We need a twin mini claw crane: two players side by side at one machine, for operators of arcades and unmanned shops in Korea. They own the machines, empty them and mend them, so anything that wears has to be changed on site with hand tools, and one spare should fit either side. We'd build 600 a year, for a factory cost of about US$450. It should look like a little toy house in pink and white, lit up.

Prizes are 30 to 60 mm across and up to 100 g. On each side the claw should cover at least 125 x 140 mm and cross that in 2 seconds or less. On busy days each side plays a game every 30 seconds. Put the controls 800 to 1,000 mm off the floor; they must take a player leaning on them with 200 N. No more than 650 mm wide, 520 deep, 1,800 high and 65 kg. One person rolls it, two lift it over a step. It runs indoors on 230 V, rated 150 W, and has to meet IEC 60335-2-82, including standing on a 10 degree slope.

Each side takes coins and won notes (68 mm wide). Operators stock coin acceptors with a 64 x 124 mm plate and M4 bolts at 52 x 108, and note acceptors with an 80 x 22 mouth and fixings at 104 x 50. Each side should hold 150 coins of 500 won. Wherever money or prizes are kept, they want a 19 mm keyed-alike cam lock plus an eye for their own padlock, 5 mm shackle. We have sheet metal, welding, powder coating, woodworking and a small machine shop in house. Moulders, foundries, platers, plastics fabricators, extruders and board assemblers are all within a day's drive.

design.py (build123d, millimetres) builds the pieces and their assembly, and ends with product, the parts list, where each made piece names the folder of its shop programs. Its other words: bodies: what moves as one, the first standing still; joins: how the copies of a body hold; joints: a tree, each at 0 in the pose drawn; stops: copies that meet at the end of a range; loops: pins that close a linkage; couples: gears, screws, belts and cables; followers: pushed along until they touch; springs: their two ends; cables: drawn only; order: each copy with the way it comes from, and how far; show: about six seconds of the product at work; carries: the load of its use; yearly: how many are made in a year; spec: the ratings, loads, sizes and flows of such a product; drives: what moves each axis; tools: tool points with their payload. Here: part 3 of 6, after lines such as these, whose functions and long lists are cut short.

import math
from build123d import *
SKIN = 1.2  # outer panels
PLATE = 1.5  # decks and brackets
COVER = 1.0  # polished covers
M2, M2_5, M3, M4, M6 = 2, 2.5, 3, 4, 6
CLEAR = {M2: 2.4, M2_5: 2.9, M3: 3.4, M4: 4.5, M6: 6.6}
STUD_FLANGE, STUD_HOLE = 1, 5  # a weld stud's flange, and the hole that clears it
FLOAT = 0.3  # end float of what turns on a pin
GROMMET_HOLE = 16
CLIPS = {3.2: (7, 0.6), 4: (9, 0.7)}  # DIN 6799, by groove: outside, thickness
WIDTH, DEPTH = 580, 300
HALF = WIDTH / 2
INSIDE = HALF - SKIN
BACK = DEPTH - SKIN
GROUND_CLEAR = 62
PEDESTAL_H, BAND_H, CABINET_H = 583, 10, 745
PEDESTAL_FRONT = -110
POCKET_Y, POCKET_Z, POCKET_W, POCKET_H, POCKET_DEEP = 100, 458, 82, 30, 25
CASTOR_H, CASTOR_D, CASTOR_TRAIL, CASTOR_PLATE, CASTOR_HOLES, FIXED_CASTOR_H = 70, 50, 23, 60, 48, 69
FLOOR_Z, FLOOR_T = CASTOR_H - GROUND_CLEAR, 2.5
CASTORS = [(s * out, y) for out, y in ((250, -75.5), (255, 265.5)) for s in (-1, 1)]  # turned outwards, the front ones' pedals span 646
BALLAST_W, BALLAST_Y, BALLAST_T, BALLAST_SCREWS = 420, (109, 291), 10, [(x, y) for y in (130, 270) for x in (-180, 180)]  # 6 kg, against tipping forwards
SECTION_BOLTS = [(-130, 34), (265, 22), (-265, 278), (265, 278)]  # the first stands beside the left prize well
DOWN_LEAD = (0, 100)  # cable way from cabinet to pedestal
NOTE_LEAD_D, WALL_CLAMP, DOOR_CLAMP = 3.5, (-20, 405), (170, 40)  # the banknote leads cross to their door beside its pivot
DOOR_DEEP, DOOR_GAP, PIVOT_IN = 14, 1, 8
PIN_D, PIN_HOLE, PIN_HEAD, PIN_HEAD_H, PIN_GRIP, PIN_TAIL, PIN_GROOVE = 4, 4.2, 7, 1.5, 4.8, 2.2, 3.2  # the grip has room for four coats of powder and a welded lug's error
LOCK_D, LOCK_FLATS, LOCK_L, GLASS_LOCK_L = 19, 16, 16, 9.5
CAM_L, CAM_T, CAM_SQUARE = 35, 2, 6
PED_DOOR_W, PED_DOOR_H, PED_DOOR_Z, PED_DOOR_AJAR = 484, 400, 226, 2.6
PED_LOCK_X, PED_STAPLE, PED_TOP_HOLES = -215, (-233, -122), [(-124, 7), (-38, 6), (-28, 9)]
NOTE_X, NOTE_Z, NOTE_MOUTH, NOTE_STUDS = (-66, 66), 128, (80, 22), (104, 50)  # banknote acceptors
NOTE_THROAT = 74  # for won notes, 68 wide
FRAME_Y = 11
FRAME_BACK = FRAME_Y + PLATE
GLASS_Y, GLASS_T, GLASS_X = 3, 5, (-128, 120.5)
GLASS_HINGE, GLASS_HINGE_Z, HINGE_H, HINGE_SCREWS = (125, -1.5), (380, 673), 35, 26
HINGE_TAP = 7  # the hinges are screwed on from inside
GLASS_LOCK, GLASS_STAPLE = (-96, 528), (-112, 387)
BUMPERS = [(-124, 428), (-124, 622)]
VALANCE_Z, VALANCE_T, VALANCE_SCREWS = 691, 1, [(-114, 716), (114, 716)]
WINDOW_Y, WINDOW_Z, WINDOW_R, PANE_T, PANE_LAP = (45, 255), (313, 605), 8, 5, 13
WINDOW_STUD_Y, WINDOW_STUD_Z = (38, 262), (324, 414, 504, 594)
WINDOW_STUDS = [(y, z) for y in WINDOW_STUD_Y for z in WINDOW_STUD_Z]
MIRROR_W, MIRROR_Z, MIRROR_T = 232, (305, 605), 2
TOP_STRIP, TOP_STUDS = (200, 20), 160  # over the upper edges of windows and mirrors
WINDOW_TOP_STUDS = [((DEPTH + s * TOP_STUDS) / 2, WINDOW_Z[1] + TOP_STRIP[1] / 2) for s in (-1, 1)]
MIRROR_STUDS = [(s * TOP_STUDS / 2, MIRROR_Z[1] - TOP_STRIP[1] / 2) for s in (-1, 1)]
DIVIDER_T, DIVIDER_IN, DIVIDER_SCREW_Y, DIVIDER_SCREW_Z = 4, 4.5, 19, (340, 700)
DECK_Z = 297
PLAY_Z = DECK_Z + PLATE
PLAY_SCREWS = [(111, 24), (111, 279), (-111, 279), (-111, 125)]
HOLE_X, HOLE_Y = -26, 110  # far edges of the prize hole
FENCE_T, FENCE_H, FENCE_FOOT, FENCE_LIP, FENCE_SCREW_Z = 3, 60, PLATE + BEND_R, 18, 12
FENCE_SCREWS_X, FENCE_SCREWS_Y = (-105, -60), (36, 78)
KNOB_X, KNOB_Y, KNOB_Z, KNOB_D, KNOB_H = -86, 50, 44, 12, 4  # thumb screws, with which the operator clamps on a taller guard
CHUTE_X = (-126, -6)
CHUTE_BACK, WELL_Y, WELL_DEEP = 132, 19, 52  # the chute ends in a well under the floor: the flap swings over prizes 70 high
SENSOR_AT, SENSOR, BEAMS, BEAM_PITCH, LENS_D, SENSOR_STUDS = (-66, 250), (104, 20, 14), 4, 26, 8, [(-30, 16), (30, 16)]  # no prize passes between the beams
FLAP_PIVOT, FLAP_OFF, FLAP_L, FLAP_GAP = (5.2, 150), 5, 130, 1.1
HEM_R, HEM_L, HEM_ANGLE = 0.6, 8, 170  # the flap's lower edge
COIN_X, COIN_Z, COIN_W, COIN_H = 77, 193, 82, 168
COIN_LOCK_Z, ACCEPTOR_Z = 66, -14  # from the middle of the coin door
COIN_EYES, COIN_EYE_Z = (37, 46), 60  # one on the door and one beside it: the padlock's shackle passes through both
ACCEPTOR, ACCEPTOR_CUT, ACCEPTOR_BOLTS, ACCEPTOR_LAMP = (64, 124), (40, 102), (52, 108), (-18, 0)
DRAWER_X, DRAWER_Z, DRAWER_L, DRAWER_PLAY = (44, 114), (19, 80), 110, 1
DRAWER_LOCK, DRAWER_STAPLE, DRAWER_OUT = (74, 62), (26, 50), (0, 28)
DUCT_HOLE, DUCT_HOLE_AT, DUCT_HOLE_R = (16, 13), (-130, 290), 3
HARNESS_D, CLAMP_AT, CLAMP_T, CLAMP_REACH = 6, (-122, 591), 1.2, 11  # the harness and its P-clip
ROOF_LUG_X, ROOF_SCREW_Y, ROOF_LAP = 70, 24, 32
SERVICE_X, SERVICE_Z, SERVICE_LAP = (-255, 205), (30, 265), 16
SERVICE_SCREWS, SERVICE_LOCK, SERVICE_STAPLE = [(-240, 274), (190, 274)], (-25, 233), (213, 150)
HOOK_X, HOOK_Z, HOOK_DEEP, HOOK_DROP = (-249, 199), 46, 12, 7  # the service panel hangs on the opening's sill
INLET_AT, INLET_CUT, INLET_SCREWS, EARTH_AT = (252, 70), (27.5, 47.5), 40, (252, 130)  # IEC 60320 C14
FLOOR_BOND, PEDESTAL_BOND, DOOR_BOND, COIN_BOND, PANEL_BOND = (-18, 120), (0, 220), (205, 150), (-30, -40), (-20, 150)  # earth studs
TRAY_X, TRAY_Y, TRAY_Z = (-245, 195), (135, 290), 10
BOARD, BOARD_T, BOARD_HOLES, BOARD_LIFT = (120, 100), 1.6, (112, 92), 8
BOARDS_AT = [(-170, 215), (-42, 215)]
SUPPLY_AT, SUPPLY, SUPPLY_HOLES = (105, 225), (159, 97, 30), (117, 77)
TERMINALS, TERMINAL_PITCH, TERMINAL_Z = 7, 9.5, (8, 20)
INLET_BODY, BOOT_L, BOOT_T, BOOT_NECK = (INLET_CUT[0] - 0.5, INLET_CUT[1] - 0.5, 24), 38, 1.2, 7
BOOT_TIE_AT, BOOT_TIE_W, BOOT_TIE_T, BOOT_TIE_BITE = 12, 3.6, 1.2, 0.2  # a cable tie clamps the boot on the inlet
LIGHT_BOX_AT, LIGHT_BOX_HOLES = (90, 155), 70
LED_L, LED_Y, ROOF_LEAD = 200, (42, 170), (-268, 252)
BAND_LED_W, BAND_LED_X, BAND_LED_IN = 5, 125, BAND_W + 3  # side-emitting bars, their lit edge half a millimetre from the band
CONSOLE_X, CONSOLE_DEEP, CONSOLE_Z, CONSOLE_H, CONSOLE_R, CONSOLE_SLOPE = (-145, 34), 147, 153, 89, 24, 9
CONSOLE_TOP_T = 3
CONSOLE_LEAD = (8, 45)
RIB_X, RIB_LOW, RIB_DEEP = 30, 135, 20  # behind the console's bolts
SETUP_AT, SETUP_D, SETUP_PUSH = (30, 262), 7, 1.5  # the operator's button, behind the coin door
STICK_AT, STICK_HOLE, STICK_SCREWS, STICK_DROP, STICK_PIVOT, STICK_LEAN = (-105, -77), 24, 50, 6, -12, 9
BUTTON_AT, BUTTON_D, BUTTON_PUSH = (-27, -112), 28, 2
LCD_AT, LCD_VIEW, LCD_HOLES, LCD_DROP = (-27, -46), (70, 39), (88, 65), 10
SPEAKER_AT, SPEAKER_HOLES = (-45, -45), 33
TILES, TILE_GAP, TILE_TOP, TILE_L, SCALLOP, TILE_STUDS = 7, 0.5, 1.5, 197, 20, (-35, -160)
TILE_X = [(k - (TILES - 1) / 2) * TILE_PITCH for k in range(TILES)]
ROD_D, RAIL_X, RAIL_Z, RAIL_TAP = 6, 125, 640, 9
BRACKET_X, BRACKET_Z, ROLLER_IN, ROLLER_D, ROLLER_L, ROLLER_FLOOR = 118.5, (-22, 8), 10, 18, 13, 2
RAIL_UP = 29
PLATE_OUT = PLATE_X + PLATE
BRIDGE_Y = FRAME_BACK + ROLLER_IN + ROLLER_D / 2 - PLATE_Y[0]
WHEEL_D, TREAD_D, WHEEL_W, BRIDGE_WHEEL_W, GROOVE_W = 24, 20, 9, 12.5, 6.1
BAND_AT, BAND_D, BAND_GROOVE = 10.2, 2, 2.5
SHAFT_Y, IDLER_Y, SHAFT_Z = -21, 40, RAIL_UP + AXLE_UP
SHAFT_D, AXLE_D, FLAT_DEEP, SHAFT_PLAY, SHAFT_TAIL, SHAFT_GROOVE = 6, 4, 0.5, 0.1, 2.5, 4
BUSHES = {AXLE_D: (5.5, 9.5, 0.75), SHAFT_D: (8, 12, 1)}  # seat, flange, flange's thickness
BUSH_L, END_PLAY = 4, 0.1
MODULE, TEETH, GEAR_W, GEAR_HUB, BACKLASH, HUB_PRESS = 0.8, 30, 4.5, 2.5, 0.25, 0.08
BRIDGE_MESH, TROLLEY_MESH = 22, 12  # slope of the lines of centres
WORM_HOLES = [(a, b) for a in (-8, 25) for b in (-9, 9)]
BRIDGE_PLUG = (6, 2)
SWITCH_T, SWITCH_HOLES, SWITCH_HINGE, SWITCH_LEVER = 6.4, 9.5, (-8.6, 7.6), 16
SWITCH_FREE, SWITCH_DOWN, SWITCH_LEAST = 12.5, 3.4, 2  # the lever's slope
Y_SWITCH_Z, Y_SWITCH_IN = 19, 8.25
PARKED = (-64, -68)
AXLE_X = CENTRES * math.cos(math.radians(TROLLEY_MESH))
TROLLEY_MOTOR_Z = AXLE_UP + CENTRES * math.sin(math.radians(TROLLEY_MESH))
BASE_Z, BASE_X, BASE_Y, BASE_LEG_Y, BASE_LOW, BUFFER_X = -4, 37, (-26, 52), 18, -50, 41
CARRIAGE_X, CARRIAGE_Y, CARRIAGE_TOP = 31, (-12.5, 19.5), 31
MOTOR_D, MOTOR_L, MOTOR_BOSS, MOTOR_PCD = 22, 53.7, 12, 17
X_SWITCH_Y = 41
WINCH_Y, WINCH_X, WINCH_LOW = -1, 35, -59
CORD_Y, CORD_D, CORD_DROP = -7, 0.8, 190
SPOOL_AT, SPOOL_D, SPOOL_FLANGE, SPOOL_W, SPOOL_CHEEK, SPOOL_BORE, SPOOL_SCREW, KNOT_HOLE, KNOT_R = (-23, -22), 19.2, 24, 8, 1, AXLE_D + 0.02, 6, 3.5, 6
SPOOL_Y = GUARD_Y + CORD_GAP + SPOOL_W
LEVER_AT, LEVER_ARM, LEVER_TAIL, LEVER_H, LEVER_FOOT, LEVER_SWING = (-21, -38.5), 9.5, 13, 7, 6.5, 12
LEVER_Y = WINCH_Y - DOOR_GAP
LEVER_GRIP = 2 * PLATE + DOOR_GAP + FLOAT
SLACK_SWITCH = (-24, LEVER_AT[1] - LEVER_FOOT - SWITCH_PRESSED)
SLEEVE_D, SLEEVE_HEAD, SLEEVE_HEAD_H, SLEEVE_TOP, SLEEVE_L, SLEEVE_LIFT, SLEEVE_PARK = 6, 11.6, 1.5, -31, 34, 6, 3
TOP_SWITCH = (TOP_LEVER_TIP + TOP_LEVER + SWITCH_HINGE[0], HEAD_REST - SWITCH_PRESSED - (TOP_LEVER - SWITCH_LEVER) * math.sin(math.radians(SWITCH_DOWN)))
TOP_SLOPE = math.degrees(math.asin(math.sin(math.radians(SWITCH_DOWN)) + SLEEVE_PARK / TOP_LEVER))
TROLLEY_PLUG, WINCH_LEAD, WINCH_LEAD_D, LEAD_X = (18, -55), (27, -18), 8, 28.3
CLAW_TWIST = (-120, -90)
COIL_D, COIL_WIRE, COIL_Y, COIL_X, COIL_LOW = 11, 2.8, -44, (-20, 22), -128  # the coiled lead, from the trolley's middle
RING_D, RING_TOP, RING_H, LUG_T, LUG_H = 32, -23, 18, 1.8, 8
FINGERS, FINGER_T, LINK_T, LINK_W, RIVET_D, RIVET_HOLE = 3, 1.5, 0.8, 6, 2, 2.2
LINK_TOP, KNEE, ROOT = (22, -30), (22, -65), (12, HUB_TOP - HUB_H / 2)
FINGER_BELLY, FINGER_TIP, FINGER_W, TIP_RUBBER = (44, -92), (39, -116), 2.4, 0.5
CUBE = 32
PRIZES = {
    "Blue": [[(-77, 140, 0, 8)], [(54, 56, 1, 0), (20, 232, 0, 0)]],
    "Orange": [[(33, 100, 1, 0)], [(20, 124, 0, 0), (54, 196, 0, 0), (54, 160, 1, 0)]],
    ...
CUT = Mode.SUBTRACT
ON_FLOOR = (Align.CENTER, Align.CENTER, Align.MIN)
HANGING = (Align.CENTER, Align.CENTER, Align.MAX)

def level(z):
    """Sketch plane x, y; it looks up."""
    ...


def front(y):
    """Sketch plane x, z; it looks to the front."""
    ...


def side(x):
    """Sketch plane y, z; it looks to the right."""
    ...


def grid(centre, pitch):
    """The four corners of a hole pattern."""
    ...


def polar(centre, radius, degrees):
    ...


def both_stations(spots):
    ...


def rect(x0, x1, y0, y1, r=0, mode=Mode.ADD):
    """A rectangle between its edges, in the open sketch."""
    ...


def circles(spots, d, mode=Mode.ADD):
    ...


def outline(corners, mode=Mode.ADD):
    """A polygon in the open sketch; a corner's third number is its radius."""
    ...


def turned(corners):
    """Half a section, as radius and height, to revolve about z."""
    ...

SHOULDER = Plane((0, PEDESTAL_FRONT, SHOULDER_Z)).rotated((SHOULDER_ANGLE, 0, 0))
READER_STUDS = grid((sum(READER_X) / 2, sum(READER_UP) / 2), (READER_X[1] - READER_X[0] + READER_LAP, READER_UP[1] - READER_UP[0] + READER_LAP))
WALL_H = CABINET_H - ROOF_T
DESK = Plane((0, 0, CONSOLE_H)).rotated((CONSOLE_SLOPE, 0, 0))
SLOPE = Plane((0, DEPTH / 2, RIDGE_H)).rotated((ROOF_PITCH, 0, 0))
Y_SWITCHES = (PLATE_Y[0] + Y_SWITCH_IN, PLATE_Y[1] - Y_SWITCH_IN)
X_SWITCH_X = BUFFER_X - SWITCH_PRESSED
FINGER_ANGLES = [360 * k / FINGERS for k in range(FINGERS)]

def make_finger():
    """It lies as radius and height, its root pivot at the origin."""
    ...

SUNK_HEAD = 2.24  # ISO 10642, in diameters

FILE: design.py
def make_e_clip(groove):
    outside, thick = CLIPS[groove]
    with BuildPart() as clip:
        with BuildSketch():
            Circle(outside / 2)
            Circle(groove / 2, mode=CUT)
            outline([(0, -0.42 * groove), (groove / 3, -0.42 * groove), (outside, -0.55 * groove), (outside, 0.55 * groove), (groove / 3, 0.42 * groove), (0, 0.42 * groove)], CUT)
        extrude(amount=thick)
    return clip.part


def make_rivet(grip):
    r = RIVET_D / 2
    with BuildPart() as rivet:
        head = [(r, 0), (1.75, 0), (1.3, 0.8), (0, 1.2)]
        revolve(turned(head + [(x, -grip - z) for x, z in head[::-1]]), Axis.Z)
    return rivet.part


def make_grommet():
    with BuildPart() as grommet:
        r = GROMMET_HOLE / 2
        revolve(turned([(6, 2), (10.5, 2), (10.5, 0), (r, 0), (r, -PLATE), (9, -PLATE), (r, -PLATE - 2), (6, -PLATE - 2)]), Axis.Z)
    return grommet.part


def make_edging(w, h, r):
    """A rubber lining for a cable hole, with a lip on each face of the plate."""
    lip, wall = 0.7, 0.6
    with BuildPart() as edging:
        for z, high, out in ((-lip, lip, lip), (0, PLATE, 0), (PLATE, lip, lip), (-lip, PLATE + 2 * lip, -wall)):
            with BuildSketch(level(z)):
                if w == h == 2 * r:
                    Circle(r + out)
                else:
                    RectangleRounded(w + 2 * out, h + 2 * out, r + out)
            extrude(amount=high, mode=CUT if out < 0 else Mode.ADD)
    return edging.part


def make_harness_clamp(d):
    """A P-clip, drawn closed, about its screw hole; the harness runs along y."""
    r = d / 2 + CLAMP_T
    with BuildPart() as clamp:
        with BuildSketch(front(0)):
            circles([(-CLAMP_REACH, r)], 2 * r)
            rect(-CLAMP_REACH, 5, 0, 2 * CLAMP_T)
            circles([(-CLAMP_REACH, r)], d, CUT)
        extrude(amount=5, both=True)
        Hole(2.2)
    return clamp.part


def make_cable_tie():
    with BuildPart() as tie:
        with BuildSketch():
            Circle(COIL_WIRE / 2 + 1)
            rect(0, COIL_WIRE / 2 + 4.5, -2.2, 2.2)
            Circle(COIL_WIRE / 2, mode=CUT)
        extrude(amount=2.5)
    return tie.part


def make_bush(bore):
    seat, flange, thick = BUSHES[bore]
    with BuildPart() as bush:
        revolve(turned([(bore / 2, thick), (flange / 2, thick), (flange / 2, 0), (seat / 2, 0), (seat / 2, thick - BUSH_L), (bore / 2, thick - BUSH_L)]), Axis.Z)
    return bush.part


CASTOR_T = 2
CASTOR_AXLE, PEDAL_AT = (-CASTOR_TRAIL, CASTOR_D / 2 - CASTOR_H), (-33, -14.5)
FIXED_AXLE = (0, CASTOR_D / 2 - FIXED_CASTOR_H)


def make_castor_plate():
    with BuildPart() as plate:  # the castors have their height, trail and holes as sold
        with BuildSketch():
            RectangleRounded(CASTOR_PLATE, CASTOR_PLATE, 5)
            circles(grid((0, 0), CASTOR_HOLES), 6.2, CUT)
        extrude(amount=-CASTOR_T)
        Cylinder(18, 6, align=HANGING)
        Cylinder(4, 12, align=HANGING)
    return plate.part


def make_castor_fork():
    x, z = CASTOR_AXLE
    with BuildPart() as fork:
        with BuildSketch(front(0)):
            outline([(20, -10), (PEDAL_AT[0] - 6, -10, 4), (x - 8, z - 8, 7), (x + 8, z - 8, 7), (20, -18)])
        extrude(amount=14.5, both=True)
        with BuildSketch(front(0)):
            outline([(30, -12), (-20, -12), (-20, 0), (-50, 0), (-50, -60), (30, -60)])
        extrude(amount=12.5, both=True, mode=CUT)
        with Locations((0, 0, -10)):
            Cylinder(20, 4, align=ON_FLOOR)
        Hole(4.05)
        with BuildSketch(front(0)):
            circles([CASTOR_AXLE], 6)
            circles([PEDAL_AT], 5)
        extrude(amount=16, both=True)
    return fork.part


def make_castor_pedal():
    x, z = PEDAL_AT
    with BuildPart() as pedal:
        with BuildSketch(front(0)):
            circles([PEDAL_AT], 8)
            outline([(x, z + 1.3), (x - 39, z - 3.7), (x - 39, z - 6.3), (x, z - 1.3)])
            circles([PEDAL_AT], 5.1, CUT)
        extrude(amount=12.1, both=True)
    return pedal.part


def make_castor_wheel(axle, tread, hub):
    with BuildPart() as tyre:
        with Locations((axle[0], 0, axle[1])):
            Cylinder(CASTOR_D / 2, tread, rotation=(90, 0, 0))
            fillet(tyre.edges().filter_by(GeomType.CIRCLE), 3)
            Cylinder(7, hub - 0.2, rotation=(90, 0, 0))
            Cylinder(3.05, hub, rotation=(90, 0, 0), mode=CUT)
    return tyre.part


def make_castor_bracket():
    z = FIXED_AXLE[1]
    with BuildPart() as bracket:
        with BuildSketch(front(0)):
            outline([(-17, 0), (17, 0), (7, z - 8, 6), (-7, z - 8, 6)])
        extrude(amount=13, both=True)
        Box(CASTOR_PLATE, 22, 2 * CASTOR_H, mode=CUT)
        with BuildSketch():
            RectangleRounded(CASTOR_PLATE, CASTOR_PLATE, 5)
            with PolarLocations(21.5 * math.sqrt(2), 4, 45):
                SlotOverall(13.4, 6.4, mode=CUT)
        extrude(amount=-CASTOR_T)
        with BuildSketch(front(0)):
            circles([FIXED_AXLE], 6)
        extrude(amount=15, both=True)
    return bracket.part


def make_lock_barrel(length):
    with BuildPart() as barrel:
        with BuildSketch():
            Circle(LOCK_D / 2)
            Rectangle(2 * LOCK_D, LOCK_FLATS, mode=Mode.INTERSECT)
        extrude(amount=-length)
        Cone(11.5, 9.5, 2.5, align=ON_FLOOR)
        Hole(6.55)
    return barrel.part


def make_lock_plug(length):
    with BuildPart() as plug:
        with Locations((0, 0, 2.5)):
            Cylinder(6.5, length + 2.7, align=HANGING)
            Box(7.7, 2, 10, mode=CUT)
        with Locations((0, 0, -length - 0.2)):
            Box(CAM_SQUARE, CAM_SQUARE, CAM_T - 0.1, align=HANGING)
        with Locations((0, 0, 3 - length)):
            Cylinder(M4 / 2, 6, align=HANGING, mode=CUT)
    return plug.part


def make_lock_cam():
    with BuildPart() as cam:
        with BuildSketch():
            outline([(-8, -8, 7), (CAM_L, -8, 5), (CAM_L, 8, 5), (-8, 8, 7)])
            Rectangle(CAM_SQUARE + 0.1, CAM_SQUARE + 0.1, mode=CUT)
        extrude(amount=-CAM_T)
    return cam.part


LEAF_BACK = FRAME_Y - GLASS_HINGE[1]


def make_hinge_leaf():
    """The fixed half of a glass door hinge; its pin lies on the z axis."""
    with BuildPart() as leaf:
        with BuildSketch(level(-HINGE_H / 2)):
            Circle(4.2)
            rect(-3.4, 3.4, 0, LEAF_BACK)
        extrude(amount=HINGE_H)
        Box(12, 2 * (LEAF_BACK - SKIN), 17.2, mode=CUT)
        Cylinder(1.5, HINGE_H)
        with BuildSketch(front(LEAF_BACK)):
            circles([(0, -HINGE_SCREWS / 2), (0, HINGE_SCREWS / 2)], M3)
        extrude(amount=HINGE_TAP, mode=CUT)
    return leaf.part


def make_hinge_clamp():
    near, edge = GLASS_Y - GLASS_HINGE[1], GLASS_X[1] - GLASS_HINGE[0]
    with BuildPart() as clamp:
        with BuildSketch(level(-HINGE_H / 2)):
            outline([(edge, near), (edge, near - 6), (-25, near - 6, 3), (-25, near)])
        extrude(amount=HINGE_H)
        with BuildSketch(level(-8.5)):
            Circle(4.2)
            rect(edge - 1, 0, -1.5, 3)
            rect(edge, edge + 1.2, 0, near + GLASS_T + 1.5)
            Circle(1.55, mode=CUT)
        extrude(amount=17)
        with BuildSketch(level(-HINGE_H / 2)):
            rect(-25, edge, near + GLASS_T, near + GLASS_T + 1.5)
        extrude(amount=HINGE_H)
        with BuildSketch(level(-8.5)):
            rect(edge - 1, edge, near + GLASS_T, near + GLASS_T + 1.5)
        extrude(amount=17)
    return clamp.part


def make_note_acceptor():
    with BuildPart() as acceptor:
        with BuildSketch(front(SKIN)):
            RectangleRounded(NOTE_STUDS[0] + 12, NOTE_STUDS[1] + 12, 3)
            circles(grid((0, 0), NOTE_STUDS), CLEAR[M3], CUT)
        extrude(amount=-2)
        with BuildSketch(front(SKIN + 2)):
            rect(-NOTE_MOUTH[0] / 2 - 4, NOTE_MOUTH[0] / 2 + 4, -170, 28, 3)
        extrude(amount=-85)
        with BuildSketch(side(0)):
            outline([(SKIN, NOTE_MOUTH[1] / 2), (-9, NOTE_MOUTH[1] / 2), (-9, -1), (-16, -2.5), (-16, -NOTE_MOUTH[1] / 2), (SKIN, -NOTE_MOUTH[1] / 2)])
        extrude(amount=NOTE_MOUTH[0] / 2, both=True)
        with BuildSketch(side(0)):
            outline([(0, -1), (0, -3.5), (-16, -5), (-16, -1)])
        extrude(amount=NOTE_THROAT / 2, both=True, mode=CUT)
    return acceptor.part


ACCEPTOR_T = 5
LENS, LENS_FLANGE = (7, 12, ACCEPTOR_T + 1), (9, 14, 2)  # the lamp's lens is set in from behind


def make_acceptor_lamp():
    with BuildPart() as lamp:
        for size in (LENS, LENS_FLANGE):
            Box(*size, align=ON_FLOOR)
    return lamp.part


def make_coin_acceptor():
    with BuildPart() as acceptor:
        with BuildSketch(front(0)):
            RectangleRounded(*ACCEPTOR, 7)
        extrude(amount=ACCEPTOR_T)
        chamfer(acceptor.faces().sort_by(Axis.Y)[0].edges(), 1.5)
        with BuildSketch(front(-ACCEPTOR_T)):
            circles([(0, 30)], 30)
            with Locations(Location((3, -14), 35)):
                RectangleRounded(10, 30, 2)  # reject lever
            rect(15, 23, 0, 6, 1)
        extrude(amount=3)
        with BuildSketch(side(0)):
            outline([(-ACCEPTOR_T, -38), (-ACCEPTOR_T, -58), (-12, -58), (-17, -46, 3)])  # return cup
        extrude(amount=8, both=True)
        with BuildSketch(front(0)):
            rect(-1.5, 1.5, 16, 44)
            rect(-2, 2, -53, -28)
            circles(grid((0, 0), ACCEPTOR_BOLTS), CLEAR[M4])
        extrude(amount=20, mode=CUT)
        for wide, high, deep in (LENS, LENS_FLANGE):
            with BuildSketch(front(0)), Locations(ACCEPTOR_LAMP):
                Rectangle(wide, high)
            extrude(amount=deep, mode=CUT)
        with BuildSketch(side(0)):  # the coin path behind the door
            outline([(0, -50), (0, 50), (75, 50), (95, 30), (95, -50)])
        extrude(amount=ACCEPTOR_CUT[0] / 2 - 1, both=True)
    return acceptor.part


def make_joystick_base():
    with BuildPart() as base:
        with BuildSketch(level(-STICK_DROP)):
            RectangleRounded(STICK_SCREWS + 10, STICK_SCREWS + 10, 4)
            circles(grid((0, 0), STICK_SCREWS), CLEAR[M3], CUT)
        extrude(amount=-PLATE)
        with Locations((0, 0, -STICK_DROP)):
            Box(40, 40, 30, align=HANGING)
        Hole(6.5)
        with Locations((0, 0, STICK_PIVOT)):
            Sphere(8.05, mode=CUT)
    return base.part


def make_joystick_shaft():
    with BuildPart() as stick:
        revolve(turned([(0, STICK_PIVOT), (4.5, STICK_PIVOT), (4.5, 28), (M6 / 2, 28), (M6 / 2, 38), (0, 38)]), Axis.Z)
        with Locations((0, 0, STICK_PIVOT)):
            Sphere(8)
    return stick.part


def make_joystick_ball():
    with BuildPart() as ball:
        for z, r in ((28, 7.5), (36, 11.5), (45, 16), (53, 18), (60, 17), (66, 13), (70, 6)):
            with BuildSketch(level(z)):
                RegularPolygon(r, 12)
        loft(ruled=True)
        with Locations((0, 0, 28)):
            Cylinder(M6 / 2, 12, align=ON_FLOOR, mode=CUT)
    return ball.part


def make_button_bezel():
    seat = CONSOLE_TOP_T
    with BuildPart() as bezel:
        revolve(turned([(0, 10), (17.1, 10), (17.1, 19), (21, 19), (29.5, 13, 9), (31, seat), (BUTTON_D / 2, seat), (BUTTON_D / 2, -24), (0, -24)]), Axis.Z)
        with Locations((0, 0, -24)):
            Box(22, 10, 16, align=HANGING)
    return bezel.part


def make_button_cap():
    with BuildPart() as cap:
        revolve(turned([(0, 10 + BUTTON_PUSH), (17, 10 + BUTTON_PUSH), (17, 22, 3), (8, 24), (0, 24)]), Axis.Z)
    return cap.part


def make_setup_button():
    with BuildPart() as case:
        revolve(turned([(0, 0), (2.05, 0), (2.05, 5), (SETUP_D / 2, 5), (SETUP_D / 2, -PLATE), (4.75, -PLATE), (4.75, -12), (0, -12)]), Axis.Z)
        with Locations((-2, 0, -12), (2, 0, -12)):
            Box(0.5, 2, 4, align=HANGING)
    return case.part


def make_display_board():
    with BuildPart() as board:
        with BuildSketch():
            Rectangle(93, 70)
            circles(grid((0, 0), LCD_HOLES), 3, CUT)
        extrude(amount=-1.6)
        with BuildSketch():
            Rectangle(83, 50)
            Rectangle(72, 40, mode=CUT)
        extrude(amount=7.6)
        with Locations((0, 30, -1.6)):
            Box(51, 5, 8, align=HANGING)  # plug
    return board.part


def make_block(length, width, high):
    with BuildPart() as block:
        Box(length, width, high, align=ON_FLOOR)
    return block.part


def make_speaker():
    with BuildPart() as speaker:
        with BuildSketch():
            RectangleRounded(40, 40, 3)
            circles(grid((0, 0), SPEAKER_HOLES), 3.2, CUT)
        extrude(amount=2)
        revolve(turned([(0, 2), (18, 2), (12, 10), (15, 10), (15, 20), (0, 20)]), Axis.Z)
        Cone(16, 6, 5, align=ON_FLOOR, mode=CUT)
    return speaker.part


def make_supply():
    length, width, high = SUPPLY
    with BuildPart() as supply:
        Box(length, width, high, align=ON_FLOOR)
        with BuildSketch(level(TERMINAL_Z[0])):
            rect(length / 2 - 17, length, -width / 2 + 1, width / 2 - 1)
        extrude(amount=high, mode=CUT)
        with Locations((length / 2 - 8, 0, TERMINAL_Z[0])), GridLocations(0, TERMINAL_PITCH, 1, TERMINALS):
            Box(13, TERMINAL_PITCH - 1, TERMINAL_Z[1] - TERMINAL_Z[0], align=ON_FLOOR)
        with BuildSketch(level(high)):
            with Locations((-8.5, 0)), GridLocations(12, 0, 10, 1):
                Rectangle(4, width - 20)
        extrude(amount=-1, mode=CUT)
        with Locations(*grid((0, 0), SUPPLY_HOLES)):
            Cylinder(M3 / 2, 3, align=ON_FLOOR, mode=CUT)
    return supply.part


def make_terminal_cover():
    """It shuts in the supply's terminals, with a notch for each wire."""
    (low, high), near, far, half = TERMINAL_Z, SUPPLY[0] / 2 - 17, SUPPLY[0] / 2, TERMINALS * TERMINAL_PITCH / 2
    with BuildPart() as cover:
        with BuildSketch(level(low)):
            rect(near, far, -half - 0.5, half + 0.5)
        extrude(amount=high - low + 1)
        with BuildSketch(level(low)):
            rect(near, far - 1, 0.5 - half, half - 0.5)
        extrude(amount=high - low, mode=CUT)
        with BuildSketch(side(far)), Locations((0, low)), GridLocations(TERMINAL_PITCH, 0, TERMINALS, 1):
            SlotCenterToCenter(high - low, 4, rotation=90)
        extrude(amount=-1, mode=CUT)
    return cover.part


def make_inlet_boot():
    """It is stretched over the inlet's body and tabs; its neck holds the three wires together."""
    w, h, _ = INLET_BODY
    with BuildPart() as boot:
        with BuildSketch():
            RectangleRounded(w + 2 * BOOT_T, h + 2 * BOOT_T, BOOT_T)
        extrude(amount=BOOT_L)
        Cylinder(BOOT_NECK / 2 + BOOT_T, BOOT_L + 5, align=ON_FLOOR)
        Box(w, h, BOOT_L - BOOT_T, align=ON_FLOOR, mode=CUT)
        Hole(BOOT_NECK / 2)
    return boot.part


def make_boot_tie():
    w, h = (size + 2 * (BOOT_T - BOOT_TIE_BITE) for size in INLET_BODY[:2])
    with BuildPart() as tie:
        with BuildSketch(level(BOOT_TIE_AT)):
            RectangleRounded(w + 2 * BOOT_TIE_T, h + 2 * BOOT_TIE_T, BOOT_T + BOOT_TIE_T)
            rect(w / 2, w / 2 + 5, -3, 3)  # its head
            RectangleRounded(w, h, BOOT_T, mode=CUT)
        extrude(amount=BOOT_TIE_W)
    return tie.part


def make_prize_sensor():
    """A row of reflex beams; it lies on y = 0 and looks to the front."""
    length, high, deep = SENSOR
    with BuildPart() as sensor:
        with BuildSketch(front(0)):
            rect(-length / 2, length / 2, -high / 2, SENSOR_STUDS[0][1] + 6, 2)
            circles(SENSOR_STUDS, CLEAR[M3], CUT)
        extrude(amount=-2)
        with BuildSketch(front(0)):
            RectangleRounded(length, high, 2)
        extrude(amount=-deep)
        with BuildSketch(front(0)), GridLocations(BEAM_PITCH, 0, BEAMS, 1):
            Circle(LENS_D / 2)
        extrude(amount=1)
    return sensor.part


def make_band_led():
    """A side-emitting bar; it is stuck down at z = 0 and its lamps shine along -y."""
    with BuildPart() as bar:
        Box(LED_L, BAND_LED_W, 1, align=ON_FLOOR)
        with Locations((0, 0.75 - BAND_LED_W / 2, 1)), GridLocations(LED_L / 12, 0, 12, 1):
            Box(4, 1.5, 1.5, align=ON_FLOOR)
    return bar.part


def make_eared_block(length, width, high, pitch, hole, ear):
    """A small case that two screws hold by its ears."""
    with BuildPart() as block:
        with BuildSketch():
            SlotCenterToCenter(pitch, 2.5 * hole)
            circles([(-pitch / 2, 0), (pitch / 2, 0)], hole, CUT)
        extrude(amount=ear)
        Box(length, width, high, align=ON_FLOOR)
    return block.part


def make_inlet():
    with BuildPart() as inlet:
        with BuildSketch():
            RectangleRounded(31, 51.5, 2)
            SlotOverall(50, 10)
        extrude(amount=3)
        with Locations((-INLET_SCREWS / 2, 0, 3), (INLET_SCREWS / 2, 0, 3)):
            CounterSinkHole(CLEAR[M3] / 2, SUNK_HEAD * M3 / 2, counter_sink_angle=90)
        Box(*INLET_BODY, align=HANGING)
        with BuildSketch(level(3)):
            outline([(-12, -21.5), (12, -21.5), (12, -10), (7.5, -5.5), (-7.5, -5.5), (-12, -10)])
        extrude(amount=-16, mode=CUT)
        with Locations((-7, -15.5, -13), (7, -15.5, -13), (0, -11.5, -13)):
            Box(2, 4, 12, align=ON_FLOOR)
        with Locations((0, 0.3, 3)):
            Box(24, 7, 1, align=ON_FLOOR)  # fuse drawer
        with Locations((0, 14, 3)):
            Box(20, 14, 6, mode=CUT)
    return inlet.part


def make_rocker():
    with BuildPart() as rocker:
        with BuildSketch(front(14)):
            outline([(-9.5, 0), (9.5, 0), (9.5, 6.5), (0, 4.5), (-9.5, 4)])
        extrude(amount=6.8, both=True)
    return rocker.part


def make_switch_case():
    with BuildPart() as case:
        with BuildSketch():
            rect(-9.9, 9.9, -2.9, 7.3)
            circles([(-SWITCH_HOLES / 2, 0), (SWITCH_HOLES / 2, 0)], 2.35, CUT)
        extrude(amount=SWITCH_T / 2, both=True)
        with Locations(SWITCH_HINGE):
            Cylinder(0.65, 3.8, mode=CUT)
        with Locations((-8, -6.1), (0.8, -6.1), (8, -6.1)):
            Box(0.5, 6.4, 3.2)
    return case.part


def make_switch_lever(length):
    with BuildPart() as lever:
        Cylinder(0.6, 3.6)
        with Locations((length / 2, 0)):
            Box(length, 0.3, 3.6)
    return lever.part


def make_gear_motor():
    with BuildPart() as motor:
        revolve(turned([(2.05, 2), (MOTOR_BOSS / 2, 2), (MOTOR_BOSS / 2, 0), (MOTOR_D / 2, 0), (MOTOR_D / 2, -21.7), (MOTOR_D / 2 - 0.1, -21.7),
                        (MOTOR_D / 2 - 0.1, -MOTOR_L, 1), (0, -MOTOR_L), (0, -10), (2.05, -10)]), Axis.Z)
        with PolarLocations(MOTOR_PCD / 2, 4):
            Cylinder(M2_5 / 2, 4, align=HANGING, mode=CUT)
        with Locations((-7, 0, -MOTOR_L), (7, 0, -MOTOR_L)):
            Box(0.5, 2, 3, align=HANGING)
    return motor.part


def make_worm_motor():
    with BuildPart() as motor:
        with BuildSketch():
            rect(-14.5, 31.5, -16, 16, 3)
        extrude(amount=-25)
        Cylinder(5, 0.8, align=ON_FLOOR)
        with BuildSketch(side(31.5)):
            circles([(0, -12.5)], 24.4)
        extrude(amount=31)
        with Locations((64, -8, -12.5), (64, 8, -12.5)):
            Box(3, 0.5, 2.8)
        Cylinder(SHAFT_D / 2 + 0.05, 20, mode=CUT)
        with Locations(*WORM_HOLES):
            Cylinder(M3 / 2, 5, align=HANGING, mode=CUT)
    return motor.part


def make_motor_shaft(d, length, flat):
    with BuildPart() as spindle:
        with Locations((0, 0, -10)):
            Cylinder(d / 2, length + 10, align=ON_FLOOR)
        with BuildSketch(level(length)):
            rect(d / 2 - FLAT_DEEP, d, -d, d)
        extrude(amount=-flat, mode=CUT)
    return spindle.part


def make_drive_band():
    with BuildPart() as band:
        with BuildLine() as path:
            half, r = (IDLER_Y - SHAFT_Y) / 2, TREAD_D / 2
            Line((-half, r), (half, r))
            ThreePointArc((half, r), (half + r, 0), (half, -r))
            Line((half, -r), (-half, -r))
            ThreePointArc((-half, -r), (-half - r, 0), (-half, r))
        with BuildSketch(side(-half)):
            circles([(r, 0)], BAND_D)
        sweep(path=path.wire())
    return band.part


def make_prize():
    with BuildPart() as cube:
        Box(CUBE, CUBE, CUBE)
        Box(CUBE - 4, CUBE - 4, CUBE - 4, mode=CUT)
        for plane in (Plane.XY, Plane.YZ, Plane.XZ):
            with BuildSketch(plane):
                with GridLocations(10, 10, 3, 3):
                    Rectangle(6, 6)
            extrude(amount=CUBE, both=True, mode=CUT)
    return cube.part


def make_bumper():
    with BuildPart() as bumper:
        Cylinder(4, FRAME_Y - GLASS_Y - GLASS_T, align=HANGING)
    return bumper.part


def make_finger_sleeve():
    """It lies as its finger does, and covers the last fifth of the finger's arc."""
    arc = Edge.make_three_point_arc(*[Vector(r - ROOT[0], z - ROOT[1]) for r, z in (KNEE, FINGER_BELLY, FINGER_TIP)])
    with BuildPart() as sleeve:
        with BuildSketch():
            SlotArc(Edge.make_three_point_arc(arc @ 0.8, arc @ 0.9, arc @ 1), FINGER_W + 2 * TIP_RUBBER)
        extrude(amount=FINGER_T / 2 + TIP_RUBBER, both=True)
        add(make_finger(), mode=CUT)
    return sleeve.part


# ---------------------------------------------------------------- where everything stands

X, Y, Z = Vector(1, 0, 0), Vector(0, 1, 0), Vector(0, 0, 1)
SIDES = ("left", "right")


def swing(a, b, c):
    """The angle at which a cos + b sin = c: where a corner that turns meets a face."""
    return math.degrees(math.asin(c / math.hypot(a, b)) - math.atan2(a, b))


def toward(point, way, across=None):
    """A place whose z looks one way, and whose x looks across."""
    return Plane(point, x_dir=across, z_dir=way).location


def each(frames, spots):
    """The same spots in each of the frames."""
    return [frame * spot for frame in frames for spot in spots]


def on_level(spots, z, way=Z):
    return [toward((x, y, z), way) for x, y in spots]


def on_front(spots, y, way=-Y):
    return [toward((x, y, z), way, X) for x, z in spots]


def on_side(spots, x, way):
    return [toward((x, y, z), way, Y) for y, z in spots]


def lifted(places, by):
    return [place * Pos(0, 0, by) for place in places]


def turned_over(places, by=0):
    return [place * Pos(0, 0, by) * Rot(X=180) for place in places]


COIN_LEAN = swing(-PIVOT_IN, COIN_H + DOOR_GAP - PIVOT_IN, LOCK_L + 2.2 - PIVOT_IN)
DOOR_SWING = 180 + swing(PIVOT_IN, PIVOT_IN + DOOR_GAP, -PIVOT_IN)  # the door's face meets the opening's edge
HEM = HEM_R + SKIN
FLAP_LEAN = swing(-FLAP_OFF - HEM, FLAP_L - HEM, FLAP_PIVOT[0] - SKIN - HEM)
FLAP_SWING = FLAP_LEAN + swing(FLAP_OFF + HEM, FLAP_L - HEM, CHUTE_BACK - FLAP_PIVOT[0] - HEM)

PEDESTAL = Pos(0, 0, GROUND_CLEAR)
CABINET = PEDESTAL * Pos(0, 0, PEDESTAL_H + BAND_H)
ROOF = CABINET * Pos(0, 0, CABINET_H)
TILING = ROOF * SLOPE.location
PED_PIVOT = PEDESTAL * Pos(PED_DOOR_W / 2 - PIVOT_IN, PEDESTAL_FRONT + PIVOT_IN, PED_DOOR_Z)
PED_DOOR = PED_PIVOT * Rot(Z=PED_DOOR_AJAR) * Pos(PIVOT_IN - PED_DOOR_W / 2, -PIVOT_IN)
NOTES = [PED_DOOR * Pos(x, 0, NOTE_Z) for x in NOTE_X]
WHEELED = [Pos(x, y, CASTOR_H) for x, y in CASTORS]
SWIVELS = [WHEELED[0] * Rot(Z=180), WHEELED[1]]
FIXED_CASTORS = each(WHEELED[2:], [Pos(0, 0, FIXED_CASTOR_H - CASTOR_H) * Rot(Z=90)])

TRAY = CABINET * Pos(0, 0, TRAY_Z)
STATIONS = [CABINET * Pos(x, 0) for x, _ in both_stations([(0, 0)])]
COIN_PIVOTS = each(STATIONS, [Pos(COIN_X, PIVOT_IN, COIN_Z - COIN_H / 2 + PIVOT_IN)])
COIN_DOORS = each(COIN_PIVOTS, [Rot(X=COIN_LEAN) * Pos(0, -PIVOT_IN, COIN_H / 2 - PIVOT_IN)])
ACCEPTORS = each(COIN_DOORS, [Pos(0, 0, ACCEPTOR_Z)])
FLAP_PIVOTS = each(STATIONS, [Pos(sum(CHUTE_X) / 2, *FLAP_PIVOT)])
DRAWERS = [station * Pos(0, -out) for station, out in zip(STATIONS, DRAWER_OUT)]
GLASS_HINGES = each(STATIONS, [Pos(*GLASS_HINGE, z) for z in GLASS_HINGE_Z])
PLAY = each(STATIONS, [Pos(0, 0, PLAY_Z)])
CONSOLES = each(STATIONS, [Pos(0, 0, CONSOLE_Z)])
DESKS = each(CONSOLES, [DESK.location])
STICKS, BUTTONS, DISPLAYS = (each(DESKS, [Pos(*at)]) for at in (STICK_AT, BUTTON_AT, LCD_AT))
BRIDGES = each(STATIONS, [Pos(0, BRIDGE_Y, RAIL_Z - RAIL_UP)])
TROLLEYS = [bridge * Pos(x, 0) for bridge, x in zip(BRIDGES, PARKED)]
CLAWS = [trolley * Pos(0, CORD_Y, SLEEVE_TOP - SLEEVE_L) * Rot(Z=twist) for trolley, twist in zip(TROLLEYS, CLAW_TWIST)]
JAWS = each(CLAWS, [Rot(Z=angle) for angle in FINGER_ANGLES])

STEEL_LOCKS = [PED_DOOR * toward((PED_LOCK_X, 0, 0), -Y, -X), *each(COIN_DOORS, [toward((0, 0, COIN_LOCK_Z), -Y, Z)]), CABINET * toward((SERVICE_LOCK[0], DEPTH + SKIN, SERVICE_LOCK[1]), Y, -X),
               *each(DRAWERS, [toward((DRAWER_LOCK[0], -PLATE, DRAWER_LOCK[1]), -Y, X)])]
GLASS_LOCKS = each(STATIONS, [toward((GLASS_LOCK[0], GLASS_Y, GLASS_LOCK[1]), -Y, -Z)])
CAMS = lifted(STEEL_LOCKS, -LOCK_L - 0.2) + lifted(GLASS_LOCKS, -GLASS_LOCK_L - 0.2)

# Pivot pins, heads inward: pedestal door, coin doors, flaps
PINS = [*each([PED_PIVOT], [toward((0, 0, s * (PED_DOOR_H / 2 - SKIN)), -s * Z, Y) for s in (-1, 1)]),
        *each(COIN_PIVOTS, [toward((s * (COIN_W / 2 - SKIN), 0, 0), -s * X, -Y) for s in (-1, 1)]),
        *each(FLAP_PIVOTS, [toward((s * ((CHUTE_X[1] - CHUTE_X[0]) / 2 + SKIN + END_PLAY - PIN_GRIP), 0, 0), -s * X, -Y) for s in (-1, 1)])]
LEVER_PINS = each(TROLLEYS, [toward((LEVER_AT[0], LEVER_Y - PLATE - END_PLAY, LEVER_AT[1]), -Y, Z)])


def meshing(driver_turn, line_of_centres):
    """The turn of a gear that meshes with an equal one."""
    return 2 * line_of_centres + 180 + 180 / TEETH - driver_turn


def axial(point, way, degrees):
    """A place on a shaft of the gantry; the shaft's flat looks as many degrees round from level."""
    flat = Vector(0, *polar((0, 0), 1, degrees)) if way.X else Vector(math.cos(math.radians(degrees)), 0, math.sin(math.radians(degrees)))
    return toward(point, way, flat)


AXLES = [(-AXLE_X, meshing(0, 180 + TROLLEY_MESH)), (AXLE_X, meshing(0, -TROLLEY_MESH))]
MOTOR_FACE = CARRIAGE_Y[0] + PLATE
GEAR_MOTORS = each(TROLLEYS, [toward((0, MOTOR_FACE, TROLLEY_MOTOR_Z), -Y, X), axial((SPOOL_AT[0], WINCH_Y + PLATE, SPOOL_AT[1]), -Y, 135)])
WORM_TURN = meshing(0, BRIDGE_MESH)


def switch(point, tip, facing, out, sheet=PLATE, from_behind=False):
    """A limit switch on a face that looks out: its case, the seats of its two screws, and the tapped plate that they draw up."""
    case = Plane(Vector(point) + out * SWITCH_T / 2, x_dir=tip, z_dir=tip.cross(facing)).location
    before, behind = (Vector(point) + out * SWITCH_T, out), (Vector(point) - out * sheet, -out)
    (heads, head_way), (plate, plate_way) = (behind, before) if from_behind else (before, behind)
    return case, [toward(heads + tip * s * SWITCH_HOLES / 2, head_way) for s in (-1, 1)], toward(plate, plate_way, tip)


# The bridge's two switches are set from inside, through the open door
SWITCH_NAMES = ("front", "back", "left", "right", "slack", "top")
SWITCH_SLOPES = (SWITCH_DOWN, SWITCH_FREE, SWITCH_FREE, SWITCH_FREE, SWITCH_DOWN, TOP_SLOPE)
ON_BRIDGE = [switch((-PLATE_OUT, y, Y_SWITCH_Z), Z, way, -X, from_behind=True) for y, way in zip(Y_SWITCHES, (-Y, Y))]
ON_TROLLEY = [*[switch((s * X_SWITCH_X, X_SWITCH_Y, BASE_Z), -Y, s * X, Z) for s in (-1, 1)],
              switch((SLACK_SWITCH[0], WINCH_Y, SLACK_SWITCH[1]), -X, Z, -Y), switch((TOP_SWITCH[0], WINCH_Y - SKIN, TOP_SWITCH[1]), -X, Z, -Y, SKIN + PLATE)]
SWITCHES = [(frame * case, each([frame], screws), frame * plate) for bridge, trolley in zip(BRIDGES, TROLLEYS) for frame, group in ((bridge, ON_BRIDGE), (trolley, ON_TROLLEY)) for case, screws, plate in group]
LEVERS = [case * Pos(*SWITCH_HINGE) * Rot(Z=slope) for (case, _, _), slope in zip(SWITCHES, 2 * SWITCH_SLOPES)]
TOP = [k for k, name in enumerate(2 * SWITCH_NAMES) if name == "top"]
SHORT = [k for k in range(len(SWITCHES)) if k not in TOP]

CASTOR_BOLTS = each(WHEELED, on_level(grid((0, 0), CASTOR_HOLES), 0))
READER_SPOTS = each([PEDESTAL * SHOULDER.location], on_level(READER_STUDS, 0, -Z))
NOTE_SPOTS = each(NOTES, on_front(grid((0, 0), NOTE_STUDS), SKIN, Y))
WINDOW_SPOTS = [CABINET * spot for s in (-1, 1) for spot in on_side(WINDOW_STUDS, s * INSIDE, -s * X)]
WINDOW_TOP_SPOTS = [CABINET * spot for s in (-1, 1) for spot in on_side(WINDOW_TOP_STUDS, s * INSIDE, -s * X)]
MIRROR_SPOTS = each(STATIONS, on_front(MIRROR_STUDS, BACK))
KNOBS = each(PLAY, on_front([(KNOB_X, KNOB_Z)], HOLE_Y + PLATE) + on_side([(KNOB_Y, KNOB_Z)], HOLE_X + PLATE, -X))
SPEAKER_SPOTS = each(CONSOLES, on_level(grid(SPEAKER_AT, SPEAKER_HOLES), SKIN))
TILE_SPOTS = each([TILING], on_level([(x, y) for x in TILE_X for y in TILE_STUDS], 0, -Z))
BOARD_SPOTS = each([TRAY], on_level([spot for at in BOARDS_AT for spot in grid(at, BOARD_HOLES)], 0))
INLET = CABINET * toward((INLET_AT[0], DEPTH, INLET_AT[1]), Y, -X)
INLET_SPOTS = each([INLET], [Pos(s * INLET_SCREWS / 2, 0) for s in (-1, 1)])
EARTH = CABINET * toward((EARTH_AT[0], BACK, EARTH_AT[1]), -Y, X)
BONDS = [CABINET * Pos(*FLOOR_BOND, PLATE), PEDESTAL * toward((*PEDESTAL_BOND, PEDESTAL_H - SKIN), -Z, X), *each([PED_DOOR], on_front([DOOR_BOND], SKIN, Y)),
         *each(COIN_DOORS, on_front([COIN_BOND], SKIN, Y)), *each([CABINET], on_front([PANEL_BOND], DEPTH))]
EARTH_SEATS = list(zip([EARTH, *lifted(BONDS, STUD_FLANGE)], (2, 4, 2, 1, 1, 1, 1)))  # each with the number of its wires
CLAMPS = each(STATIONS, on_front([CLAMP_AT], BACK))
SETUPS = each(STATIONS, on_side([SETUP_AT], RIB_X + PLATE, X))
SENSORS = each(STATIONS, [Pos(SENSOR_AT[0], CHUTE_BACK + SKIN, SENSOR_AT[1])])
SENSOR_SPOTS = each(SENSORS, on_front(SENSOR_STUDS, 0, Y))
NOTE_CLAMPS = [PEDESTAL * toward((INSIDE, *WALL_CLAMP), -X, Y), PED_DOOR * toward((DOOR_CLAMP[0], SKIN, DOOR_CLAMP[1]), Y, Z)]
SPOOLS = lifted(GEAR_MOTORS[1::2], WINCH_Y + PLATE - SPOOL_Y)
STICK_SPOTS = each(STICKS, on_level(grid((0, 0), STICK_SCREWS), 0, -Z))
DISPLAY_SPOTS = each(DISPLAYS, on_level(grid((0, 0), LCD_HOLES), 0, -Z))
ACCEPTOR_SPOTS = each(ACCEPTORS, on_front(grid((0, 0), ACCEPTOR_BOLTS), 0))
ROLLERS = each(STATIONS, [toward((s * BRACKET_X, y, RAIL_Z), -s * X) for y in (FRAME_BACK + ROLLER_IN, BACK - ROLLER_IN) for s in (-1, 1)])
PLUGS = [place for bridge, trolley in zip(BRIDGES, TROLLEYS) for place in (bridge * toward((-PLATE_OUT, *BRIDGE_PLUG), -X, Y), trolley * toward((TROLLEY_PLUG[0], WINCH_Y + PLATE, TROLLEY_PLUG[1]), Y, X))]
LIGHT_BOX = TRAY * Pos(*LIGHT_BOX_AT, PLATE)
LINK_GAP = (LUG_T + LINK_T + END_PLAY) / 2
LINK_GRIP = LUG_T + 2 * LINK_T + FLOAT  # the rivets are set against a feeler, so that the links swing
SUPPLY_SPOTS = each([TRAY], on_level(grid(SUPPLY_AT, SUPPLY_HOLES), 0, -Z))
BAND_LEDS = [Pos(s * BAND_LED_X, BAND_LED_IN, PEDESTAL_H) for s in (-1, 1)] + [Pos(s * (HALF - BAND_LED_IN), DEPTH / 2, PEDESTAL_H) * Rot(Z=90 * s) for s in (-1, 1)]
CUBES = {colour: [station * Pos(x, y, PLAY_Z + PLATE + CUBE * (layer + 0.5)) * Rot(Z=turn) for station, spots in zip(STATIONS, both) for x, y, layer, turn in spots] for colour, both in PRIZES.items()}

AT = {
    "Pedestal body": [PEDESTAL], "Pedestal front": [PEDESTAL], "Pedestal floor": [PEDESTAL],
    "Hand pocket": [PEDESTAL * toward((s * INSIDE, POCKET_Y, POCKET_Z), -s * X, Y) for s in (-1, 1)],
    "Door post": [PEDESTAL * Pos(-PED_DOOR_W / 2 - DOOR_GAP, PEDESTAL_FRONT, PED_DOOR_Z)],
    "Ballast plate": [PEDESTAL * Pos(0, 0, FLOOR_Z + FLOOR_T)], "Ballast screw": each([PEDESTAL], on_level(BALLAST_SCREWS, FLOOR_Z, -Z)),
    "Reader cover": [PEDESTAL * SHOULDER.location], "Reader stud": lifted(READER_SPOTS, -SKIN), "Reader nut": lifted(READER_SPOTS, SKIN),
    "Long staple": [PEDESTAL * Pos(PED_STAPLE[0], PEDESTAL_FRONT + DOOR_DEEP, PED_DOOR_Z + PED_STAPLE[1])],
    "Pedestal lug": [PED_PIVOT * toward((0, 0, s * (PED_DOOR_H / 2 + DOOR_GAP)), s * Z, s * X) for s in (-1, 1)],
    "Pivot lug": each(COIN_PIVOTS, [toward((s * (COIN_W / 2 + DOOR_GAP), 0, 0), s * X, -s * Z) for s in (-1, 1)]),
    "Castor nut": lifted(CASTOR_BOLTS, FLOOR_T), "Castor screw": turned_over(CASTOR_BOLTS[:8], -CASTOR_T) + turned_over(CASTOR_BOLTS[8:], FIXED_CASTOR_H - CASTOR_H - CASTOR_T),
    "Castor plate": SWIVELS, "Castor fork": SWIVELS, "Castor wheel": SWIVELS, "Castor pedal": SWIVELS,
    "Castor shim": WHEELED[2:], "Rear castor bracket": FIXED_CASTORS, "Rear castor wheel": FIXED_CASTORS,
    "Pedestal door": [PED_DOOR], "Banknote acceptor": NOTES, "Acceptor stud": lifted(NOTE_SPOTS, -SKIN), "Acceptor stud nut": lifted(NOTE_SPOTS, 2),
    "Note clamp stud": NOTE_CLAMPS, "Note lead clamp": lifted(NOTE_CLAMPS, STUD_FLANGE), "Note clamp nut": lifted(NOTE_CLAMPS, STUD_FLANGE + 2 * CLAMP_T),
    "Pivot pin": PINS, "Lever pin": LEVER_PINS,
    "Pin clip": lifted(PINS, -PIN_GRIP - CLIPS[PIN_GROOVE][1]) + lifted(LEVER_PINS, -LEVER_GRIP - CLIPS[PIN_GROOVE][1]),
    "Thrust washer": lifted(PINS[:1], -SKIN - DOOR_GAP) + lifted(LEVER_PINS, -END_PLAY - PLATE - DOOR_GAP),
    "Lock barrel": STEEL_LOCKS, "Lock plug": STEEL_LOCKS, "Lock nut": turned_over(STEEL_LOCKS[:4], -SKIN) + turned_over(STEEL_LOCKS[4:], -PLATE),
    "Door lock barrel": GLASS_LOCKS, "Door lock plug": GLASS_LOCKS, "Door lock nut": turned_over(GLASS_LOCKS, -GLASS_T),
    "Lock cam": CAMS, "Cam screw": turned_over(CAMS, -CAM_T),
    "Light band": [PEDESTAL * Pos(0, 0, PEDESTAL_H)], "Band spacer": each([PEDESTAL], on_level(SECTION_BOLTS, PEDESTAL_H)),
    "Band LED bar": each([PEDESTAL], BAND_LEDS),
    "LED bar": [*each(STATIONS, [toward((0, y, WALL_H), -Z, X) for y in LED_Y]), *[ROOF * Pos(s * (HALF - 45), DEPTH / 2) * Rot(Z=90) for s in (-1, 1)]],
    "Grommet": [PEDESTAL * Pos(*DOWN_LEAD, PEDESTAL_H), CABINET * Pos(*DOWN_LEAD, PLATE), *each(CONSOLES, on_front([CONSOLE_LEAD], 0)), ROOF * Pos(*ROOF_LEAD)],
    "Deck edging": each(STATIONS, [Pos(*DUCT_HOLE_AT, DECK_Z)]), "Winch grommet": each(TROLLEYS, on_front([WINCH_LEAD], WINCH_Y, Y)),
    "Section bolt": each([PEDESTAL], on_level(SECTION_BOLTS, PEDESTAL_H - SKIN, -Z)), "Section nut": each([CABINET], on_level(SECTION_BOLTS, PLATE)),

    "Cabinet shell": [CABINET], "Cabinet back": [CABINET], "Cabinet floor": [CABINET], "Deck": [CABINET * Pos(0, 0, DECK_Z)],
    "Door frame": STATIONS, "Chute": STATIONS, "Well floor": STATIONS, "Console rib": STATIONS, "Drawer sleeve": STATIONS,
    "Drawer lid": each(STATIONS, [Pos(0, 0, DRAWER_Z[1] + DRAWER_PLAY)]),
    "Coin door stop": each(STATIONS, [toward((COIN_X, 0, COIN_Z + COIN_H / 2 + DOOR_GAP), X, -Z)]),
    "Coin staple": each(STATIONS, [Pos(COIN_X + COIN_EYES[1], 0, COIN_Z + COIN_EYE_Z)]), "Coin door staple": each(COIN_DOORS, [Pos(COIN_EYES[0], 0, COIN_EYE_Z)]),
    "Panel staple": [CABINET * Pos(SERVICE_STAPLE[0], DEPTH, SERVICE_STAPLE[1]) * Rot(Z=180)],
    "Staple": each(STATIONS, [Pos(GLASS_STAPLE[0], FRAME_Y, GLASS_STAPLE[1])]), "Drawer staple": each(STATIONS, [Pos(DRAWER_STAPLE[0], 0, DRAWER_STAPLE[1])]),
    "Left rail bracket": each(STATIONS, [Pos(0, FRAME_BACK, RAIL_Z), Pos(0, BACK, RAIL_Z) * Rot(Z=180)]),
    "Right rail bracket": each(STATIONS, [Pos(0, FRAME_BACK, RAIL_Z), Pos(0, BACK, RAIL_Z) * Rot(Z=180)]),
    "Divider post": [CABINET * Pos(0, 0, sum(DIVIDER_SCREW_Z) / 2), CABINET * Pos(0, DEPTH, sum(DIVIDER_SCREW_Z) / 2) * Rot(X=180)],
    "Cable duct": PLAY, "Clamp stud": CLAMPS, "Harness clamp": lifted(CLAMPS, STUD_FLANGE), "Clamp nut": lifted(CLAMPS, STUD_FLANGE + 2 * CLAMP_T),
    "Setup button": SETUPS, "Setup plunger": lifted(SETUPS, SETUP_PUSH), "Setup nut": SETUPS,
    "Roof lug": each(STATIONS, [Pos(ROOF_LUG_X, 0, WALL_H), Pos(-ROOF_LUG_X, DEPTH, WALL_H) * Rot(Z=180)]),
    "Window stud": lifted(WINDOW_SPOTS + WINDOW_TOP_SPOTS, -SKIN), "Window nut": lifted(WINDOW_SPOTS, PANE_T + SKIN) + lifted(WINDOW_TOP_SPOTS, PANE_T + COVER),
    "Mirror stud": lifted(MIRROR_SPOTS, -SKIN), "Mirror nut": lifted(MIRROR_SPOTS, MIRROR_T + COVER),
    "Top strip": lifted([stud * Pos(TOP_STUDS / 2, 0) for stud in WINDOW_TOP_SPOTS[::2]], PANE_T) + lifted([stud * Pos(TOP_STUDS / 2, 0) for stud in MIRROR_SPOTS[::2]], MIRROR_T),
    "Side window": [CABINET * Pos(-INSIDE, 0), CABINET * Pos(INSIDE - PANE_T, 0)],
    "Window strip": [CABINET * Pos(x, y) for x in (PANE_T - INSIDE, INSIDE - PANE_T - SKIN) for y in WINDOW_STUD_Y],
    "Mirror": each(STATIONS, [Pos(0, BACK)]),
    "Divider": [CABINET], "Divider screw": each([CABINET], on_side([(y, z) for y in (DIVIDER_SCREW_Y, DEPTH - DIVIDER_SCREW_Y) for z in DIVIDER_SCREW_Z], -DIVIDER_T / 2, -X)),
    "Prize flap": each(FLAP_PIVOTS, [Rot(X=-FLAP_LEAN)]),
    "Prize sensor": SENSORS, "Sensor stud": lifted(SENSOR_SPOTS, -SKIN), "Sensor nut": lifted(SENSOR_SPOTS, 2),
    "Play floor": PLAY, "Floor screw": each(PLAY, on_level(PLAY_SCREWS, PLATE)), "Fence": lifted(PLAY, FENCE_FOOT),
    "Fence screw": each(PLAY, on_front([(x, FENCE_SCREW_Z) for x in FENCE_SCREWS_X], HOLE_Y + PLATE + FENCE_T, Y) + on_side([(y, FENCE_SCREW_Z) for y in FENCE_SCREWS_Y], HOLE_X + PLATE + FENCE_T, X)),
    "Fence knob": KNOBS, "Fence knob nut": turned_over(KNOBS, -FENCE_T),
    "Valance": each(STATIONS, [Pos(0, FRAME_Y)]), "Valance screw": each(STATIONS, on_front(VALANCE_SCREWS, FRAME_Y - VALANCE_T)),
    "Door bumper": each(STATIONS, on_front(BUMPERS, FRAME_Y, Y)),
    "Clear door": each(STATIONS, [Pos(0, GLASS_Y)]), "Hinge leaf": GLASS_HINGES, "Hinge clamp": GLASS_HINGES,
    "Hinge screw": each(GLASS_HINGES, on_front([(0, s * HINGE_SCREWS / 2) for s in (-1, 1)], FRAME_BACK - GLASS_HINGE[1], Y)),
    "Coin door": COIN_DOORS, "Coin acceptor": ACCEPTORS, "Acceptor lamp": each(ACCEPTORS, on_front([ACCEPTOR_LAMP], 0)),
    "Acceptor bolt": lifted(ACCEPTOR_SPOTS, ACCEPTOR_T), "Acceptor nut": turned_over(ACCEPTOR_SPOTS, -SKIN),
    "Drawer front": DRAWERS, "Drawer box": DRAWERS,
    "Service panel": [CABINET * Pos(0, DEPTH)], "Service screw": each([CABINET], on_front(SERVICE_SCREWS, DEPTH + SKIN, Y)), "Service nut": each([CABINET], on_front(SERVICE_SCREWS, BACK)),
    "Panel hook": [CABINET * Pos(x, DEPTH) for x in HOOK_X], "Panel keeper": [CABINET * toward((SERVICE_LOCK[0], DEPTH, SERVICE_Z[1]), -X, -Z)],
